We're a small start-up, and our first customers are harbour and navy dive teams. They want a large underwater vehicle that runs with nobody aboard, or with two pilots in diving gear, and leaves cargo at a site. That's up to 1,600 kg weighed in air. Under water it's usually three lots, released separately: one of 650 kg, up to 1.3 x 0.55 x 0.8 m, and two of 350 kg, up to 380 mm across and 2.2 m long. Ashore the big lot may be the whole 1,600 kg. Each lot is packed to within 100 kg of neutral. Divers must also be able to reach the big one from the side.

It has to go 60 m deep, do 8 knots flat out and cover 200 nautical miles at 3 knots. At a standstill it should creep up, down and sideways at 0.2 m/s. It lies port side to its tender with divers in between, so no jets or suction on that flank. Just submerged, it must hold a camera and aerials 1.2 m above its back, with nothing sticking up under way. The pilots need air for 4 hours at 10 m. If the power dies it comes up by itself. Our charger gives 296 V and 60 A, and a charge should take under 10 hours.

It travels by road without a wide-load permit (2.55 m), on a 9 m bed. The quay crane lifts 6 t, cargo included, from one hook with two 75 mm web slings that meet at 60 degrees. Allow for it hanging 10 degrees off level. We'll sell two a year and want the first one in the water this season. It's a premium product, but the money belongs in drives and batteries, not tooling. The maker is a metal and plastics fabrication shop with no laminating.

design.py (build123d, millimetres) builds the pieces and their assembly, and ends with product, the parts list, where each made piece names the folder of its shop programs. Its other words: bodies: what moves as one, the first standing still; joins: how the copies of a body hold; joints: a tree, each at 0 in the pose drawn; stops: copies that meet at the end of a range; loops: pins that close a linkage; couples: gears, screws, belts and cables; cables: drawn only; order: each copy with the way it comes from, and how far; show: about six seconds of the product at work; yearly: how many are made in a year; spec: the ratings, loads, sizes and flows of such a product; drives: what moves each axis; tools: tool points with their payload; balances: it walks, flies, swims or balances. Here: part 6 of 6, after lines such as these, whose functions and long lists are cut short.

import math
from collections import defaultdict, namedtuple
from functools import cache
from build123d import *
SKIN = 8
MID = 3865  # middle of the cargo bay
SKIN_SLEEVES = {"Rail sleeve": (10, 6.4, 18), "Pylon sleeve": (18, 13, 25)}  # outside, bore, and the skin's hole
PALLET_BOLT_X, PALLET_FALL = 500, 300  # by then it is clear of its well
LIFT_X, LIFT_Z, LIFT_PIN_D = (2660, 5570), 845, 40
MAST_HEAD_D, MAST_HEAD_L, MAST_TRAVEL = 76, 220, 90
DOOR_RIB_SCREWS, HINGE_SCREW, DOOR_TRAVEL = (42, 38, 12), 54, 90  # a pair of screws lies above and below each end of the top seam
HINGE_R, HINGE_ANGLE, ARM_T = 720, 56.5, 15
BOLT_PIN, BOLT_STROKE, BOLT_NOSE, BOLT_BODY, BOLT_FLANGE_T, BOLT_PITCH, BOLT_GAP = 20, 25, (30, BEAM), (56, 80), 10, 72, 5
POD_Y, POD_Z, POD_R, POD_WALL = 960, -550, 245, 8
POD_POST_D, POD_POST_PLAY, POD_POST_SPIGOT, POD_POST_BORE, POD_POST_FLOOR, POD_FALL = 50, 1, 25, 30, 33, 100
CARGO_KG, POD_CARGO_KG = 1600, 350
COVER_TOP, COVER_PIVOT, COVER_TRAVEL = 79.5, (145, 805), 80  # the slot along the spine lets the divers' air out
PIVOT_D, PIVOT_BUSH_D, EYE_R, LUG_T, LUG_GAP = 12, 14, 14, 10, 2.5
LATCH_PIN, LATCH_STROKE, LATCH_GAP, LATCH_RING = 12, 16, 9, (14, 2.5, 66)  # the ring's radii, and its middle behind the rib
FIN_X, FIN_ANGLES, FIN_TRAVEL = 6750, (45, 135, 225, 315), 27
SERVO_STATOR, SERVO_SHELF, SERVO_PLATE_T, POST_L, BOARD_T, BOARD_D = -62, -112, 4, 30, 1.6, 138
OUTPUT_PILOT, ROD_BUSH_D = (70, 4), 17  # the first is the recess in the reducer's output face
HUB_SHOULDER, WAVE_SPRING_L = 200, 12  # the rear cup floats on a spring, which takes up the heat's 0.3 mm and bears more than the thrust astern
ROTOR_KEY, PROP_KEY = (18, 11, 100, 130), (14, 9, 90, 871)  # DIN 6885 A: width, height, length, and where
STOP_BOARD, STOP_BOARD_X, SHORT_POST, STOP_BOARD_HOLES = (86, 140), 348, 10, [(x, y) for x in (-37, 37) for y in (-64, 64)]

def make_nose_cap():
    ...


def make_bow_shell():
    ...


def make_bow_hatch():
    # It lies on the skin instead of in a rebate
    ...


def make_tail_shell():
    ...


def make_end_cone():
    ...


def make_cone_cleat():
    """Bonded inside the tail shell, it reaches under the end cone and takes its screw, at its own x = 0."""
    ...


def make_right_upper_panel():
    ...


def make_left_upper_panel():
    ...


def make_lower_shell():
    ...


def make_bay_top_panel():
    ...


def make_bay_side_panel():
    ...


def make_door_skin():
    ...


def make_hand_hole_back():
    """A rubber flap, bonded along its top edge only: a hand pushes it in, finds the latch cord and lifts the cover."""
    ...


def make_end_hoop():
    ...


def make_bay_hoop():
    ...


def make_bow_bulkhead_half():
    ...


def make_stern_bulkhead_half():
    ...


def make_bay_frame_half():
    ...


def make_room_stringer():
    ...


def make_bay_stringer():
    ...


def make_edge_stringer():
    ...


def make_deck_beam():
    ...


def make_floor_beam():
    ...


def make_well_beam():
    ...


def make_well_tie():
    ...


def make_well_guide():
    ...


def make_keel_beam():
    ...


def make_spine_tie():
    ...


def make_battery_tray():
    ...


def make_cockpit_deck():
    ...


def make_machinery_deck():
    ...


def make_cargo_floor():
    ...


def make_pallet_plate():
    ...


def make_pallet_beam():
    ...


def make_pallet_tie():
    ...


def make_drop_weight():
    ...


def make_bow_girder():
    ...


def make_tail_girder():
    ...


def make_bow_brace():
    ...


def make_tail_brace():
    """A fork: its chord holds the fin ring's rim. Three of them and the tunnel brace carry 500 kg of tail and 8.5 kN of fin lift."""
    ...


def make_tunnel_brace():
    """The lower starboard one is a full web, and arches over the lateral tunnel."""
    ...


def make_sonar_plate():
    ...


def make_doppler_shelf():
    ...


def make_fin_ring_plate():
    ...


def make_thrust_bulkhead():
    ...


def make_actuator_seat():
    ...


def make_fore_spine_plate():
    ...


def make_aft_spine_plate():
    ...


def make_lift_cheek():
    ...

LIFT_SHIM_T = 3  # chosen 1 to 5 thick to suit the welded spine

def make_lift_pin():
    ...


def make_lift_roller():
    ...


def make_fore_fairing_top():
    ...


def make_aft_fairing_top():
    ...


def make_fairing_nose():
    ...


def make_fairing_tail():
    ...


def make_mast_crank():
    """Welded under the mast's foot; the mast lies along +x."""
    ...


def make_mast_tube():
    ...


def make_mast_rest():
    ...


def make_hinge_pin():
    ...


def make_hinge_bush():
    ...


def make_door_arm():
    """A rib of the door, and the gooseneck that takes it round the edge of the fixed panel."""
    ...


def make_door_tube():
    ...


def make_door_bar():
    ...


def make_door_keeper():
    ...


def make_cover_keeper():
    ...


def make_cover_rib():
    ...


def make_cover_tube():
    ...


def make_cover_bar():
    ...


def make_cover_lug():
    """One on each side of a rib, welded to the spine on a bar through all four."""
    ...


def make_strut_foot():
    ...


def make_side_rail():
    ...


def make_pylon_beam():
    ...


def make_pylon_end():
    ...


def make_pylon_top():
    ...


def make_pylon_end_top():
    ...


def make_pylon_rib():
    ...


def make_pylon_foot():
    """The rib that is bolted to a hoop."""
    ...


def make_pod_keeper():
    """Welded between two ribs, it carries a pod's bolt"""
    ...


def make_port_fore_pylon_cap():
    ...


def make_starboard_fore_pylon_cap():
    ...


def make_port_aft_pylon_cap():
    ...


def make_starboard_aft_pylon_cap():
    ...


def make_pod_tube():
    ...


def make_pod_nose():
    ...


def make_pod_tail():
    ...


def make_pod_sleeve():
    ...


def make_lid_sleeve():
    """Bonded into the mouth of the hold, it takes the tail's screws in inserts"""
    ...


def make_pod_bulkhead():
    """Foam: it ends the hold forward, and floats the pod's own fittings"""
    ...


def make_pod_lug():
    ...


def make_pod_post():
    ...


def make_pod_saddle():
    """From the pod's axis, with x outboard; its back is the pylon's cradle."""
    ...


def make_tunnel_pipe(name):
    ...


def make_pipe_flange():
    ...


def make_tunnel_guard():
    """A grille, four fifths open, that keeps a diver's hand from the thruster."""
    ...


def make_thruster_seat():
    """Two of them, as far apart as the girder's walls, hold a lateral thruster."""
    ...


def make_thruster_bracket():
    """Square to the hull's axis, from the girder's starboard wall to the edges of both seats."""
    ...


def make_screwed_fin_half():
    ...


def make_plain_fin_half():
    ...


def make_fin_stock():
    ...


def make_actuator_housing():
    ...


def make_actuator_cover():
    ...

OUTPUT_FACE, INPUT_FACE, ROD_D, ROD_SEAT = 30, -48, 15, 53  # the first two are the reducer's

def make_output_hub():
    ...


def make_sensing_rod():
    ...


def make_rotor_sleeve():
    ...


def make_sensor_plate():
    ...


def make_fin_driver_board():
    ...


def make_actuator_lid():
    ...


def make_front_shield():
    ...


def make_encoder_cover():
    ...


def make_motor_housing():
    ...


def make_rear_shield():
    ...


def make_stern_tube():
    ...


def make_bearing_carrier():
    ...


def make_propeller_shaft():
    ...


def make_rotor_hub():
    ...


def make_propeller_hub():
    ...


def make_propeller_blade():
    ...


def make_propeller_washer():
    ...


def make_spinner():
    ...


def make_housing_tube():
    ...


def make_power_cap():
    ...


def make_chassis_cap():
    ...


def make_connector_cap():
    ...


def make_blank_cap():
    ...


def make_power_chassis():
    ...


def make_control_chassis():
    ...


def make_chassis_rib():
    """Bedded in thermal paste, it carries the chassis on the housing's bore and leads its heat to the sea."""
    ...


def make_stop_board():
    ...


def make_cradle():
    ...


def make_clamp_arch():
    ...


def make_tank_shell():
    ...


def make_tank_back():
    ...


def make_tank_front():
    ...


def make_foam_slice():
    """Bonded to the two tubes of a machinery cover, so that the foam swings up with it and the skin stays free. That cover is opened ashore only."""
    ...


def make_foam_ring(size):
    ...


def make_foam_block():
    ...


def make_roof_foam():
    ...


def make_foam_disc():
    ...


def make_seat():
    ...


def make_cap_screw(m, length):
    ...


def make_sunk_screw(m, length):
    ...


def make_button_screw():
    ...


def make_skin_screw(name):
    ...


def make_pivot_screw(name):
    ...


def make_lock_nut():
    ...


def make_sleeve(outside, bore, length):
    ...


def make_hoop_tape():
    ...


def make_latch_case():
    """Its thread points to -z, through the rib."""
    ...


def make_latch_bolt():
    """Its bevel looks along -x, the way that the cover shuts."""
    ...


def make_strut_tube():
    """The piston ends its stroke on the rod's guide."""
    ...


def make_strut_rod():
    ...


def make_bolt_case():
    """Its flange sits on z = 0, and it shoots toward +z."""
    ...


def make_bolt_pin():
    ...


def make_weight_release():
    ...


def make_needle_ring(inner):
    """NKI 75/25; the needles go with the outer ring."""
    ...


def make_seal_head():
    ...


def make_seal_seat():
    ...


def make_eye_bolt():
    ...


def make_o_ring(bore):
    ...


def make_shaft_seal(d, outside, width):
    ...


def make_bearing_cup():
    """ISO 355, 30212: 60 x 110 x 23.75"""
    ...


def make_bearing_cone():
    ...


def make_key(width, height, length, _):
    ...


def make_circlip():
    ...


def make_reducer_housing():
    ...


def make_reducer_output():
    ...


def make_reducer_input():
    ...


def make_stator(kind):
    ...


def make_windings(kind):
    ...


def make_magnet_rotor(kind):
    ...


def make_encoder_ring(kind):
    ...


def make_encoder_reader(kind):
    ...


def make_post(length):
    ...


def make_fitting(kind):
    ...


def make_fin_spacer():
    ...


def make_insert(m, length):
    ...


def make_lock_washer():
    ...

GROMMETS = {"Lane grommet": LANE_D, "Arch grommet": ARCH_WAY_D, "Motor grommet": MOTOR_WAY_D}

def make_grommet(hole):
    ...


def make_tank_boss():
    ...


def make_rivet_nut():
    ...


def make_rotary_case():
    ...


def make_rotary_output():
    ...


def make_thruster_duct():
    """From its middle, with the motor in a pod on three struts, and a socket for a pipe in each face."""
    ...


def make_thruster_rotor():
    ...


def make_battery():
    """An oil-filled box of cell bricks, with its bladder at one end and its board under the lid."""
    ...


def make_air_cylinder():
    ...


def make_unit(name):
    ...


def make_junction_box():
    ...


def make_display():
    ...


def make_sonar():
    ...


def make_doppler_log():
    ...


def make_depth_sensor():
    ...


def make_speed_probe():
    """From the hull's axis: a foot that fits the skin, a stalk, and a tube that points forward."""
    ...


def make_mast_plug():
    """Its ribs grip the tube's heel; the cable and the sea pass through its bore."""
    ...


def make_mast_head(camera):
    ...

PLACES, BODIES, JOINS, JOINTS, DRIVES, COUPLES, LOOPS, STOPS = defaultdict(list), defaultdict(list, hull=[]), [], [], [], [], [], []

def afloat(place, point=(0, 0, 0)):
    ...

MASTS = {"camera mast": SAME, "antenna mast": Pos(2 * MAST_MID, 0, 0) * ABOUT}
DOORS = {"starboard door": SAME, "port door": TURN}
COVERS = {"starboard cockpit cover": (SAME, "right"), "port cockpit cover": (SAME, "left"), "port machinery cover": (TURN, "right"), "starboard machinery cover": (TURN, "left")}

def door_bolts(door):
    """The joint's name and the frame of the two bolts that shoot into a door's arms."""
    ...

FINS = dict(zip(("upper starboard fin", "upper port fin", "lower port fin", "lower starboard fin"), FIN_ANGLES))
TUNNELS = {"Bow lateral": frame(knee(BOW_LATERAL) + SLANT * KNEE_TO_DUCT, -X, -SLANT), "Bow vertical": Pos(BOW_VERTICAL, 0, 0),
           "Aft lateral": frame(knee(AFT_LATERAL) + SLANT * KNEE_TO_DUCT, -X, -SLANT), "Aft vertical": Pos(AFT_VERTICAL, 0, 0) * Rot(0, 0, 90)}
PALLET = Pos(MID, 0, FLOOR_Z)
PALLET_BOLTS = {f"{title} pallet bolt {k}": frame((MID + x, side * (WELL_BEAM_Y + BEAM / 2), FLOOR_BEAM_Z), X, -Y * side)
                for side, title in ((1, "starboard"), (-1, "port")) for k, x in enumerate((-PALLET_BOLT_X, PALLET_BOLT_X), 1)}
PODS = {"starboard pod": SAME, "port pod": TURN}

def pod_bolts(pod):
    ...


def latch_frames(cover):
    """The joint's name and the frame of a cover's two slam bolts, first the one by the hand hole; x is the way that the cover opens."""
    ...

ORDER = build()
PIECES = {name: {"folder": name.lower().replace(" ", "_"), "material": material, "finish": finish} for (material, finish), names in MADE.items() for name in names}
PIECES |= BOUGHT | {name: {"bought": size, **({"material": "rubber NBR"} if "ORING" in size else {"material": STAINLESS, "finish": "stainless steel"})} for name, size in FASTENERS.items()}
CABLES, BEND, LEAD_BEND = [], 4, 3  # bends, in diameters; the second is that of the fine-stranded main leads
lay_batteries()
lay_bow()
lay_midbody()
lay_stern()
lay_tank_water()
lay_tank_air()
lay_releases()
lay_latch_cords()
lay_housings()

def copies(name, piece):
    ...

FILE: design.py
if __name__ == "__main__":
    assembly = Compound(children=[
        *copies("Bow bulkhead half", make_bow_bulkhead_half()),  # Bow bulkhead half
        *copies("End hoop", make_end_hoop()),  # End hoop
        *copies("Room stringer", make_room_stringer()),  # Room stringer
        *copies("Deck beam", make_deck_beam()),  # Deck beam
        *copies("Keel beam", make_keel_beam()),  # Keel beam
        *copies("Battery tray", make_battery_tray()),  # Battery tray
        *copies("Bay frame half", make_bay_frame_half()),  # Bay frame half
        *copies("Bay hoop", make_bay_hoop()),  # Bay hoop
        *copies("Bay stringer", make_bay_stringer()),  # Bay stringer
        *copies("Edge stringer", make_edge_stringer()),  # Edge stringer
        *copies("Floor beam", make_floor_beam()),  # Floor beam
        *copies("Well beam", make_well_beam()),  # Well beam
        *copies("Well tie", make_well_tie()),  # Well tie
        *copies("Stern bulkhead half", make_stern_bulkhead_half()),  # Stern bulkhead half
        *copies("Fore spine plate", make_fore_spine_plate()),  # Fore spine plate
        *copies("Aft spine plate", make_aft_spine_plate()),  # Aft spine plate
        *copies("Spine tie", make_spine_tie()),  # Spine tie
        *copies("Strut foot", make_strut_foot()),  # Strut foot
        *copies("Cover keeper", make_cover_keeper()),  # Cover keeper
        *copies("Cover lug", make_cover_lug()),  # Cover lug
        *copies("Door keeper", make_door_keeper()),  # Door keeper
        *copies("Bow girder", make_bow_girder()),  # Bow girder
        *copies("Bow brace", make_bow_brace()),  # Bow brace
        *copies("Sonar plate", make_sonar_plate()),  # Sonar plate
        *copies("Doppler shelf", make_doppler_shelf()),  # Doppler shelf
        *copies("Tail girder", make_tail_girder()),  # Tail girder
        *copies("Tail brace", make_tail_brace()),  # Tail brace
        *copies("Tunnel brace", make_tunnel_brace()),  # Tunnel brace
        *copies("Fin ring plate", make_fin_ring_plate()),  # Fin ring plate
        *copies("Actuator seat", make_actuator_seat()),  # Actuator seat
        *copies("Thrust bulkhead", make_thrust_bulkhead()),  # Thrust bulkhead
        *copies("Lane grommet", make_grommet(GROMMETS["Lane grommet"])),  # Lane grommet
        *copies("Arch grommet", make_grommet(GROMMETS["Arch grommet"])),  # Arch grommet
        *copies("Motor grommet", make_grommet(GROMMETS["Motor grommet"])),  # Motor grommet
        *copies("Lift cheek", make_lift_cheek()),  # Lift cheek
        *copies("Lift roller", make_lift_roller()),  # Lift roller
        *copies("Lift pin", make_lift_pin()),  # Lift pin
        *copies("Lift shim", make_sleeve(50, LIFT_PIN_D + 0.2, LIFT_SHIM_T)),  # Lift shim
        *copies("Circlip", make_circlip()),  # Circlip
        *copies("Front shield", make_front_shield()),  # Front shield
        *copies("Motor housing", make_motor_housing()),  # Motor housing
        *copies("Main motor stator", make_stator("main")),  # Main motor stator
        *copies("Main motor windings", make_windings("main")),  # Main motor windings
        *copies("Propeller shaft", make_propeller_shaft()),  # Propeller shaft
        *copies("Rotor key", make_key(*ROTOR_KEY)),  # Rotor key
        *copies("Rotor hub", make_rotor_hub()),  # Rotor hub
        *copies("Main motor rotor", make_magnet_rotor("main")),  # Main motor rotor
        *copies("Taper bearing cup", make_bearing_cup()),  # Taper bearing cup
        *copies("Taper bearing cone", make_bearing_cone()),  # Taper bearing cone
        *copies("Stern tube", make_stern_tube()),  # Stern tube
        *copies("Rear shield", make_rear_shield()),  # Rear shield
        *copies("Bearing carrier", make_bearing_carrier()),  # Bearing carrier
        *copies("Shaft seal seat", make_seal_seat()),  # Shaft seal seat
        *copies("Shaft seal head", make_seal_head()),  # Shaft seal head
        *copies("Wave spring", make_sleeve(109, 92, WAVE_SPRING_L)),  # Wave spring
        *copies("Shaft encoder ring", make_encoder_ring("shaft")),  # Shaft encoder ring
        *copies("Shaft encoder reader", make_encoder_reader("shaft")),  # Shaft encoder reader
        *copies("Encoder cover", make_encoder_cover()),  # Encoder cover
        *copies("Connector", make_fitting("connector")),  # Connector
        *copies("Power connector", make_fitting("power connector")),  # Power connector
        *copies("Oil fitting", make_fitting("oil fitting")),  # Oil fitting
        *copies("Oil plug", make_fitting("oil plug")),  # Oil plug
        *copies("Actuator housing", make_actuator_housing()),  # Actuator housing
        *copies("Fin motor stator", make_stator("fin")),  # Fin motor stator
        *copies("Fin motor windings", make_windings("fin")),  # Fin motor windings
        *copies("Reducer housing", make_reducer_housing()),  # Reducer housing
        *copies("Reducer output", make_reducer_output()),  # Reducer output
        *copies("Reducer input", make_reducer_input()),  # Reducer input
        *copies("Rotor sleeve", make_rotor_sleeve()),  # Rotor sleeve
        *copies("Fin motor rotor", make_magnet_rotor("fin")),  # Fin motor rotor
        *copies("Output hub", make_output_hub()),  # Output hub
        *copies("Sensing rod", make_sensing_rod()),  # Sensing rod
        *copies("Actuator cover", make_actuator_cover()),  # Actuator cover
        *copies("Needle bearing outer ring", make_needle_ring(False)),  # Needle bearing outer ring
        *copies("Needle bearing inner ring", make_needle_ring(True)),  # Needle bearing inner ring
        *copies("Fin stock seal", make_shaft_seal(70, 90, 10)),  # Fin stock seal
        *copies("Sensor plate", make_sensor_plate()),  # Sensor plate
        *copies("Rod bush", make_sleeve(ROD_BUSH_D + 0.04, ROD_D + 0.05, SERVO_PLATE_T)),  # Rod bush
        *copies("Fin encoder ring", make_encoder_ring("fin")),  # Fin encoder ring
        *copies("Fin encoder reader", make_encoder_reader("fin")),  # Fin encoder reader
        *copies("Long post", make_post(POST_L)),  # Long post
        *copies("Fin driver board", make_fin_driver_board()),  # Fin driver board
        *copies("Actuator lid", make_actuator_lid()),  # Actuator lid
        *copies("Thruster duct", make_thruster_duct()),  # Thruster duct
        *copies("Thruster rotor", make_thruster_rotor()),  # Thruster rotor
        *copies("Anode", make_unit("Anode")),  # Anode
        *copies("Foam ring A", make_foam_ring("A")),  # Foam ring A
        *copies("Foam ring B", make_foam_ring("B")),  # Foam ring B
        *copies("Foam ring C", make_foam_ring("C")),  # Foam ring C
        *copies("Foam ring D", make_foam_ring("D")),  # Foam ring D
        *copies("Foam ring E", make_foam_ring("E")),  # Foam ring E
        *copies("Foam ring F", make_foam_ring("F")),  # Foam ring F
        *copies("Junction box", make_junction_box()),  # Junction box
        *copies("Tank shell", make_tank_shell()),  # Tank shell
        *copies("Tank back", make_tank_back()),  # Tank back
        *copies("Tank front", make_tank_front()),  # Tank front
        *copies("Rivet nut", make_rivet_nut()),  # Rivet nut
        *copies("Tank boss", make_tank_boss()),  # Tank boss
        *copies("Valve", make_fitting("valve")),  # Valve
        *copies("Hose fitting", make_fitting("hose fitting")),  # Hose fitting
        *copies("Acoustic modem", make_unit("Acoustic modem")),  # Acoustic modem
        *copies("Doppler log", make_doppler_log()),  # Doppler log
        *copies("Foam disc", make_foam_disc()),  # Foam disc
        *copies("Sonar", make_sonar()),  # Sonar
        *copies("Battery", make_battery()),  # Battery
        *copies("Foam block", make_foam_block()),  # Foam block
        *copies("Mast rest", make_mast_rest()),  # Mast rest
        *copies("Mast crank", make_mast_crank()),  # Mast crank
        *copies("Mast tube", make_mast_tube()),  # Mast tube
        *copies("Mast plug", make_mast_plug()),  # Mast plug
        *copies("Hinge bush", make_hinge_bush()),  # Hinge bush
        *copies("Camera head", make_mast_head(True)),  # Camera head
        *copies("Rotary actuator case", make_rotary_case()),  # Rotary actuator case
        *copies("Rotary actuator output", make_rotary_output()),  # Rotary actuator output
        *copies("Hinge pin", make_hinge_pin()),  # Hinge pin
        *copies("Antenna head", make_mast_head(False)),  # Antenna head
        *copies("Cockpit deck", make_cockpit_deck()),  # Cockpit deck
        *copies("Pilot joystick", make_unit("Pilot joystick")),  # Pilot joystick
        *copies("Emergency stop", make_unit("Emergency stop")),  # Emergency stop
        *copies("Air regulator panel", make_unit("Air regulator panel")),  # Air regulator panel
        *copies("Charging socket", make_unit("Charging socket")),  # Charging socket
        *copies("Display", make_display()),  # Display
        *copies("Seat", make_seat()),  # Seat
        *copies("Machinery deck", make_machinery_deck()),  # Machinery deck
        *copies("Cradle", make_cradle()),  # Cradle
        *copies("Housing tube", make_housing_tube()),  # Housing tube
        *copies("Chassis cap", make_chassis_cap()),  # Chassis cap
        *copies("Control chassis", make_control_chassis()),  # Control chassis
        *copies("Chassis rib", make_chassis_rib()),  # Chassis rib
        *copies("Network switch", make_unit("Network switch")),  # Network switch
        *copies("Computer stack", make_unit("Computer stack")),  # Computer stack
        *copies("Inertial unit", make_unit("Inertial unit")),  # Inertial unit
        *copies("Blank cap", make_blank_cap()),  # Blank cap
        *copies("Clamp arch", make_clamp_arch()),  # Clamp arch
        *copies("Power cap", make_power_cap()),  # Power cap
        *copies("Power chassis", make_power_chassis()),  # Power chassis
        *copies("Main fuse", make_unit("Main fuse")),  # Main fuse
        *copies("Main contactor", make_unit("Main contactor")),  # Main contactor
        *copies("Power converter", make_unit("Power converter")),  # Power converter
        *copies("Propulsion inverter", make_unit("Propulsion inverter")),  # Propulsion inverter
        *copies("Short post", make_post(SHORT_POST)),  # Short post
        *copies("Stop board", make_stop_board()),  # Stop board
        *copies("Connector cap", make_connector_cap()),  # Connector cap
        *copies("Ballast pump", make_unit("Ballast pump")),  # Ballast pump
        *copies("Oil compensator", make_unit("Oil compensator")),  # Oil compensator
        *copies("Well guide", make_well_guide()),  # Well guide
        *copies("Pallet plate", make_pallet_plate()),  # Pallet plate
        *copies("Pallet beam", make_pallet_beam()),  # Pallet beam
        *copies("Pallet tie", make_pallet_tie()),  # Pallet tie
        *copies("Electric bolt case", make_bolt_case()),  # Electric bolt case
        *copies("Electric bolt pin", make_bolt_pin()),  # Electric bolt pin
        *copies("Cargo floor", make_cargo_floor()),  # Cargo floor
        *copies("Air cylinder", make_air_cylinder()),  # Air cylinder
        *copies("Weight release", make_weight_release()),  # Weight release
        *copies("Drop weight", make_drop_weight()),  # Drop weight
        *copies("Hoop tape", make_hoop_tape()),  # Hoop tape
        *copies("Lower shell", make_lower_shell()),  # Lower shell
        *copies("Bay side panel", make_bay_side_panel()),  # Bay side panel
        *copies("Skin screw", make_skin_screw("Skin screw")),  # Skin screw
        *copies("Long skin screw", make_skin_screw("Long skin screw")),  # Long skin screw
        *copies("Rail sleeve", make_sleeve(*SKIN_SLEEVES["Rail sleeve"][:2], SKIN)),  # Rail sleeve
        *copies("Pylon sleeve", make_sleeve(*SKIN_SLEEVES["Pylon sleeve"][:2], SKIN)),  # Pylon sleeve
        *copies("Side rail", make_side_rail()),  # Side rail
        *copies("Eye bolt", make_eye_bolt()),  # Eye bolt
        *copies("Pylon end", make_pylon_end()),  # Pylon end
        *copies("Pylon top", make_pylon_top()),  # Pylon top
        *copies("Pylon end top", make_pylon_end_top()),  # Pylon end top
        *copies("Pylon rib", make_pylon_rib()),  # Pylon rib
        *copies("Pylon foot", make_pylon_foot()),  # Pylon foot
        *copies("Pod keeper", make_pod_keeper()),  # Pod keeper
        *copies("Pylon beam", make_pylon_beam()),  # Pylon beam
        *copies("Starboard aft pylon cap", make_starboard_aft_pylon_cap()),  # Starboard aft pylon cap
        *copies("Starboard fore pylon cap", make_starboard_fore_pylon_cap()),  # Starboard fore pylon cap
        *copies("Port fore pylon cap", make_port_fore_pylon_cap()),  # Port fore pylon cap
        *copies("Port aft pylon cap", make_port_aft_pylon_cap()),  # Port aft pylon cap
        *copies("Door arm", make_door_arm()),  # Door arm
        *copies("Door tube", make_door_tube()),  # Door tube
        *copies("Cover rib", make_cover_rib()),  # Cover rib
        *copies("Cover tube", make_cover_tube()),  # Cover tube
        *copies("Cover bar", make_cover_bar()),  # Cover bar
        *copies("Pivot bush", make_sleeve(PIVOT_BUSH_D + 0.04, PIVOT_D + 0.05, ARM_T)),  # Pivot bush
        *copies("Cover pin", make_pivot_screw("Cover pin")),  # Cover pin
        *copies("Strut pin", make_pivot_screw("Strut pin")),  # Strut pin
        *copies("Lock nut", make_lock_nut()),  # Lock nut
        *copies("Cockpit strut rod", make_strut_rod()),  # Cockpit strut rod
        *copies("Cockpit strut tube", make_strut_tube()),  # Cockpit strut tube
        *copies("Machinery strut rod", make_strut_rod()),  # Machinery strut rod
        *copies("Machinery strut tube", make_strut_tube()),  # Machinery strut tube
        *copies("Latch case", make_latch_case()),  # Latch case
        *copies("Latch bolt", make_latch_bolt()),  # Latch bolt
        *copies("Right upper panel", make_right_upper_panel()),  # Right upper panel
        *copies("Hand hole back", make_hand_hole_back()),  # Hand hole back
        *copies("Left upper panel", make_left_upper_panel()),  # Left upper panel
        *copies("Foam slice", make_foam_slice()),  # Foam slice
        *copies("Roof foam", make_roof_foam()),  # Roof foam
        *copies("Bay top panel", make_bay_top_panel()),  # Bay top panel
        *copies("Door skin", make_door_skin()),  # Door skin
        *copies("Door bar", make_door_bar()),  # Door bar
        *copies("Fore fairing top", make_fore_fairing_top()),  # Fore fairing top
        *copies("Aft fairing top", make_aft_fairing_top()),  # Aft fairing top
        *copies("Bow shell", make_bow_shell()),  # Bow shell
        *copies("Tail shell", make_tail_shell()),  # Tail shell
        *copies("Insert", make_insert(6, 8)),  # Insert
        *copies("Cone cleat", make_cone_cleat()),  # Cone cleat
        *copies("Small insert", make_insert(5, 6)),  # Small insert
        *copies("End cone", make_end_cone()),  # End cone
        *copies("Nose cap", make_nose_cap()),  # Nose cap
        *copies("Bow hatch", make_bow_hatch()),  # Bow hatch
        *copies("Depth sensor", make_depth_sensor()),  # Depth sensor
        *copies("Speed probe", make_speed_probe()),  # Speed probe
        *copies("Fairing nose", make_fairing_nose()),  # Fairing nose
        *copies("Fairing tail", make_fairing_tail()),  # Fairing tail
        *copies("Knee pipe", make_tunnel_pipe("Knee pipe")),  # Knee pipe
        *copies("Bow beam pipe", make_tunnel_pipe("Bow beam pipe")),  # Bow beam pipe
        *copies("Bow keel pipe", make_tunnel_pipe("Bow keel pipe")),  # Bow keel pipe
        *copies("Bow upper pipe", make_tunnel_pipe("Bow upper pipe")),  # Bow upper pipe
        *copies("Bow lower pipe", make_tunnel_pipe("Bow lower pipe")),  # Bow lower pipe
        *copies("Aft beam pipe", make_tunnel_pipe("Aft beam pipe")),  # Aft beam pipe
        *copies("Aft keel pipe", make_tunnel_pipe("Aft keel pipe")),  # Aft keel pipe
        *copies("Aft upper pipe", make_tunnel_pipe("Aft upper pipe")),  # Aft upper pipe
        *copies("Aft lower pipe", make_tunnel_pipe("Aft lower pipe")),  # Aft lower pipe
        *copies("Tunnel guard", make_tunnel_guard()),  # Tunnel guard
        *copies("Pipe flange", make_pipe_flange()),  # Pipe flange
        *copies("Thruster seat", make_thruster_seat()),  # Thruster seat
        *copies("Thruster bracket", make_thruster_bracket()),  # Thruster bracket
        *copies("Fin stock", make_fin_stock()),  # Fin stock
        *copies("Screwed fin half", make_screwed_fin_half()),  # Screwed fin half
        *copies("Fin spacer", make_fin_spacer()),  # Fin spacer
        *copies("Plain fin half", make_plain_fin_half()),  # Plain fin half
        *copies("Propeller key", make_key(*PROP_KEY)),  # Propeller key
        *copies("Propeller hub", make_propeller_hub()),  # Propeller hub
        *copies("Propeller blade", make_propeller_blade()),  # Propeller blade

        *copies("Propeller washer", make_propeller_washer()),  # Propeller washer
        *copies("Lock washer", make_lock_washer()),  # Lock washer
        *copies("Spinner", make_spinner()),  # Spinner
        *copies("Pod tube", make_pod_tube()),  # Pod tube
        *copies("Pod bulkhead", make_pod_bulkhead()),  # Pod bulkhead
        *copies("Pod lug", make_pod_lug()),  # Pod lug
        *copies("Pod saddle", make_pod_saddle()),  # Pod saddle
        *copies("Pod post", make_pod_post()),  # Pod post
        *copies("Lid sleeve", make_lid_sleeve()),  # Lid sleeve
        *copies("Pod sleeve", make_pod_sleeve()),  # Pod sleeve
        *copies("Pod nose", make_pod_nose()),  # Pod nose
        *copies("Pod tail", make_pod_tail()),  # Pod tail
        *copies("Button screw M5x8", make_button_screw()),  # Button screw M5x8
        *copies("Cap screw M3x6", make_cap_screw(3, 6)),  # Cap screw M3x6
        *copies("Cap screw M3x10", make_cap_screw(3, 10)),  # Cap screw M3x10
        *copies("Cap screw M3x12", make_cap_screw(3, 12)),  # Cap screw M3x12
        *copies("Cap screw M4x8", make_cap_screw(4, 8)),  # Cap screw M4x8
        *copies("Cap screw M4x12", make_cap_screw(4, 12)),  # Cap screw M4x12
        *copies("Cap screw M5x12", make_cap_screw(5, 12)),  # Cap screw M5x12
        *copies("Cap screw M5x20", make_cap_screw(5, 20)),  # Cap screw M5x20
        *copies("Cap screw M6x12", make_cap_screw(6, 12)),  # Cap screw M6x12
        *copies("Cap screw M6x16", make_cap_screw(6, 16)),  # Cap screw M6x16
        *copies("Cap screw M6x20", make_cap_screw(6, 20)),  # Cap screw M6x20
        *copies("Cap screw M6x25", make_cap_screw(6, 25)),  # Cap screw M6x25
        *copies("Cap screw M6x30", make_cap_screw(6, 30)),  # Cap screw M6x30
        *copies("Cap screw M8x16", make_cap_screw(8, 16)),  # Cap screw M8x16
        *copies("Cap screw M8x20", make_cap_screw(8, 20)),  # Cap screw M8x20
        *copies("Cap screw M8x25", make_cap_screw(8, 25)),  # Cap screw M8x25
        *copies("Cap screw M8x40", make_cap_screw(8, 40)),  # Cap screw M8x40
        *copies("Cap screw M8x45", make_cap_screw(8, 45)),  # Cap screw M8x45
        *copies("Cap screw M10x25", make_cap_screw(10, 25)),  # Cap screw M10x25
        *copies("Cap screw M10x30", make_cap_screw(10, 30)),  # Cap screw M10x30
        *copies("Cap screw M10x40", make_cap_screw(10, 40)),  # Cap screw M10x40
        *copies("Cap screw M10x45", make_cap_screw(10, 45)),  # Cap screw M10x45
        *copies("Cap screw M12x30", make_cap_screw(12, 30)),  # Cap screw M12x30
        *copies("Cap screw M12x40", make_cap_screw(12, 40)),  # Cap screw M12x40
        *copies("Cap screw M16x55", make_cap_screw(16, 55)),  # Cap screw M16x55
        *copies("Cap screw M20x45", make_cap_screw(20, 45)),  # Cap screw M20x45
        *copies("Countersunk screw M5x12", make_sunk_screw(5, 12)),  # Countersunk screw M5x12
        *copies("Countersunk screw M5x16", make_sunk_screw(5, 16)),  # Countersunk screw M5x16
        *copies("Countersunk screw M6x16", make_sunk_screw(6, 16)),  # Countersunk screw M6x16
        *copies("Countersunk screw M6x20", make_sunk_screw(6, 20)),  # Countersunk screw M6x20
        *copies("Countersunk screw M6x40", make_sunk_screw(6, 40)),  # Countersunk screw M6x40
        *copies("Countersunk screw M6x45", make_sunk_screw(6, 45)),  # Countersunk screw M6x45
        *copies("Countersunk screw M10x40", make_sunk_screw(10, 40)),  # Countersunk screw M10x40
        *copies("Countersunk screw M12x70", make_sunk_screw(12, 70)),  # Countersunk screw M12x70
        *copies("O-ring 135x3", make_o_ring(135)),  # O-ring 135x3
        *copies("O-ring 137x3", make_o_ring(137)),  # O-ring 137x3
        *copies("O-ring 145x3", make_o_ring(145)),  # O-ring 145x3
        *copies("O-ring 173x3", make_o_ring(173)),  # O-ring 173x3
        *copies("O-ring 181x3", make_o_ring(181)),  # O-ring 181x3
        *copies("O-ring 219x3", make_o_ring(219)),  # O-ring 219x3
        *copies("O-ring 395x3", make_o_ring(395)),  # O-ring 395x3
    ])

THRUSTERS = [tunnel.lower() + " thruster" for tunnel in TUNNELS]
CARGO_BOLTS = [*PALLET_BOLTS, *[bolt for pod in PODS for bolt in pod_bolts(pod)]]
CREW_COVERS = [cover for cover in COVERS if "cockpit" in cover]
UNLATCHED = {**{bolt: BOLT_STROKE for door in DOORS for bolt in door_bolts(door)}, **{latch: LATCH_STROKE for cover in CREW_COVERS for latch in latch_frames(cover)}}
product = {
    "name": "Dual-mode undersea vehicle",
    "yearly": 2,
    "balances": True,
    "pieces": PIECES,
    "bodies": dict(BODIES),
    "joins": JOINS,
    "joints": JOINTS,
    "stops": STOPS,
    "loops": LOOPS,
    "couples": COUPLES,
    "drives": DRIVES,
    "tools": [{"on": "Pallet plate-1", "at": afloat(PALLET), "payload_kg": CARGO_KG},  # the whole payload, as the pallet alone bears it ashore
              *[{"on": BODIES[pod][0], "at": afloat(end, (MID, POD_Y, POD_Z + POD_WALL - POD_R)), "payload_kg": POD_CARGO_KG} for pod, end in PODS.items()]],
    # Electrics
    # 296 V, 180 A peak, floating: two banks of six batteries, each by a 150 A connector and a 125 A fuse, in parallel to two contactors, one in each pole.
    #   From them the inverter (150 A) drives the main motor by an 18 mm three-core cable with a 150 A connector at each end, and reads the shaft encoder by a 6 mm cable.
    #   A 25 A branch from them in each 14 mm feed reaches the junction boxes, and by their fuses and 10 mm cables the thrusters' own drivers (4 A each).
    #   The charging socket (60 A) hangs on the fore bank. Cable screens bond every housing to the frame, against which the batteries watch the insulation.
    # 48 V, 83 A, from the two converters in parallel, which also take back what the drives brake: the four fin driver boards (15 A peak each; motor, Hall sensors
    #   and encoder) and the twelve bolts (0.6 A each) through the stern box, the ballast pump (8 A), and the door and mast actuators with their brakes (2 A each)
    #   by 8 mm cables; 83 A if all pull at once. All are commanded over CAN, as the inverter is.
    # 24 V, 25 A, from the same converters, which are fed ahead of the contactors: computers, switch and inertial unit by the link to the control housing, and from
    #   there the joystick and both mast heads; sonar, Doppler log, modem, depth sensor, probe, displays and vent valves through the junction boxes.
    # Stop: the cockpit's stop button and the computers' watchdog, which comes by that link, lie in series on the stop board, whose relays feed both contactor coils
    #   and enable the 48 V rail; opening either cuts every drive, and the hinge brakes close. A knob on each actuator and bolt frees it by hand.
    # Surfacing: once armed for a dive, the two releases watch the 48 V rail. Ten minutes without it, or too great a depth, and their own cells drop the weights
    #   and open the blow valves.
    "cables": CABLES,
    "order": ORDER,
    "show": [
        {"move": {"propeller": 540, **{fin: FIN_TRAVEL * (1 if "starboard" in fin else -1) for fin in FINS}}, "seconds": 1, "steady": True},
        {"move": {"propeller": 1080, **{fin: FIN_TRAVEL * (1 if "upper" in fin else -1) for fin in FINS}}, "seconds": 1, "steady": True},
        {"move": {"propeller": 1260, **dict.fromkeys(FINS, 0), **dict.fromkeys(THRUSTERS, 1440), **dict.fromkeys(MASTS, MAST_TRAVEL), **UNLATCHED}, "seconds": 1.3},
        {"move": {**dict.fromkeys(THRUSTERS, 2880), **dict.fromkeys(DOORS, DOOR_TRAVEL), **dict.fromkeys(CREW_COVERS, COVER_TRAVEL), **dict.fromkeys(CARGO_BOLTS, BOLT_STROKE)}, "seconds": 1.3},
        {"move": {"pallet": PALLET_FALL, **dict.fromkeys(PODS, POD_FALL)}, "seconds": 0.7},
        {"move": {"propeller": 1800, **dict.fromkeys([*MASTS, *DOORS, *CREW_COVERS], 0)}, "seconds": 1.2},
    ],
    "spec": {"size": [7870, None, None], "grams": 3740000, "volts": 296},
}
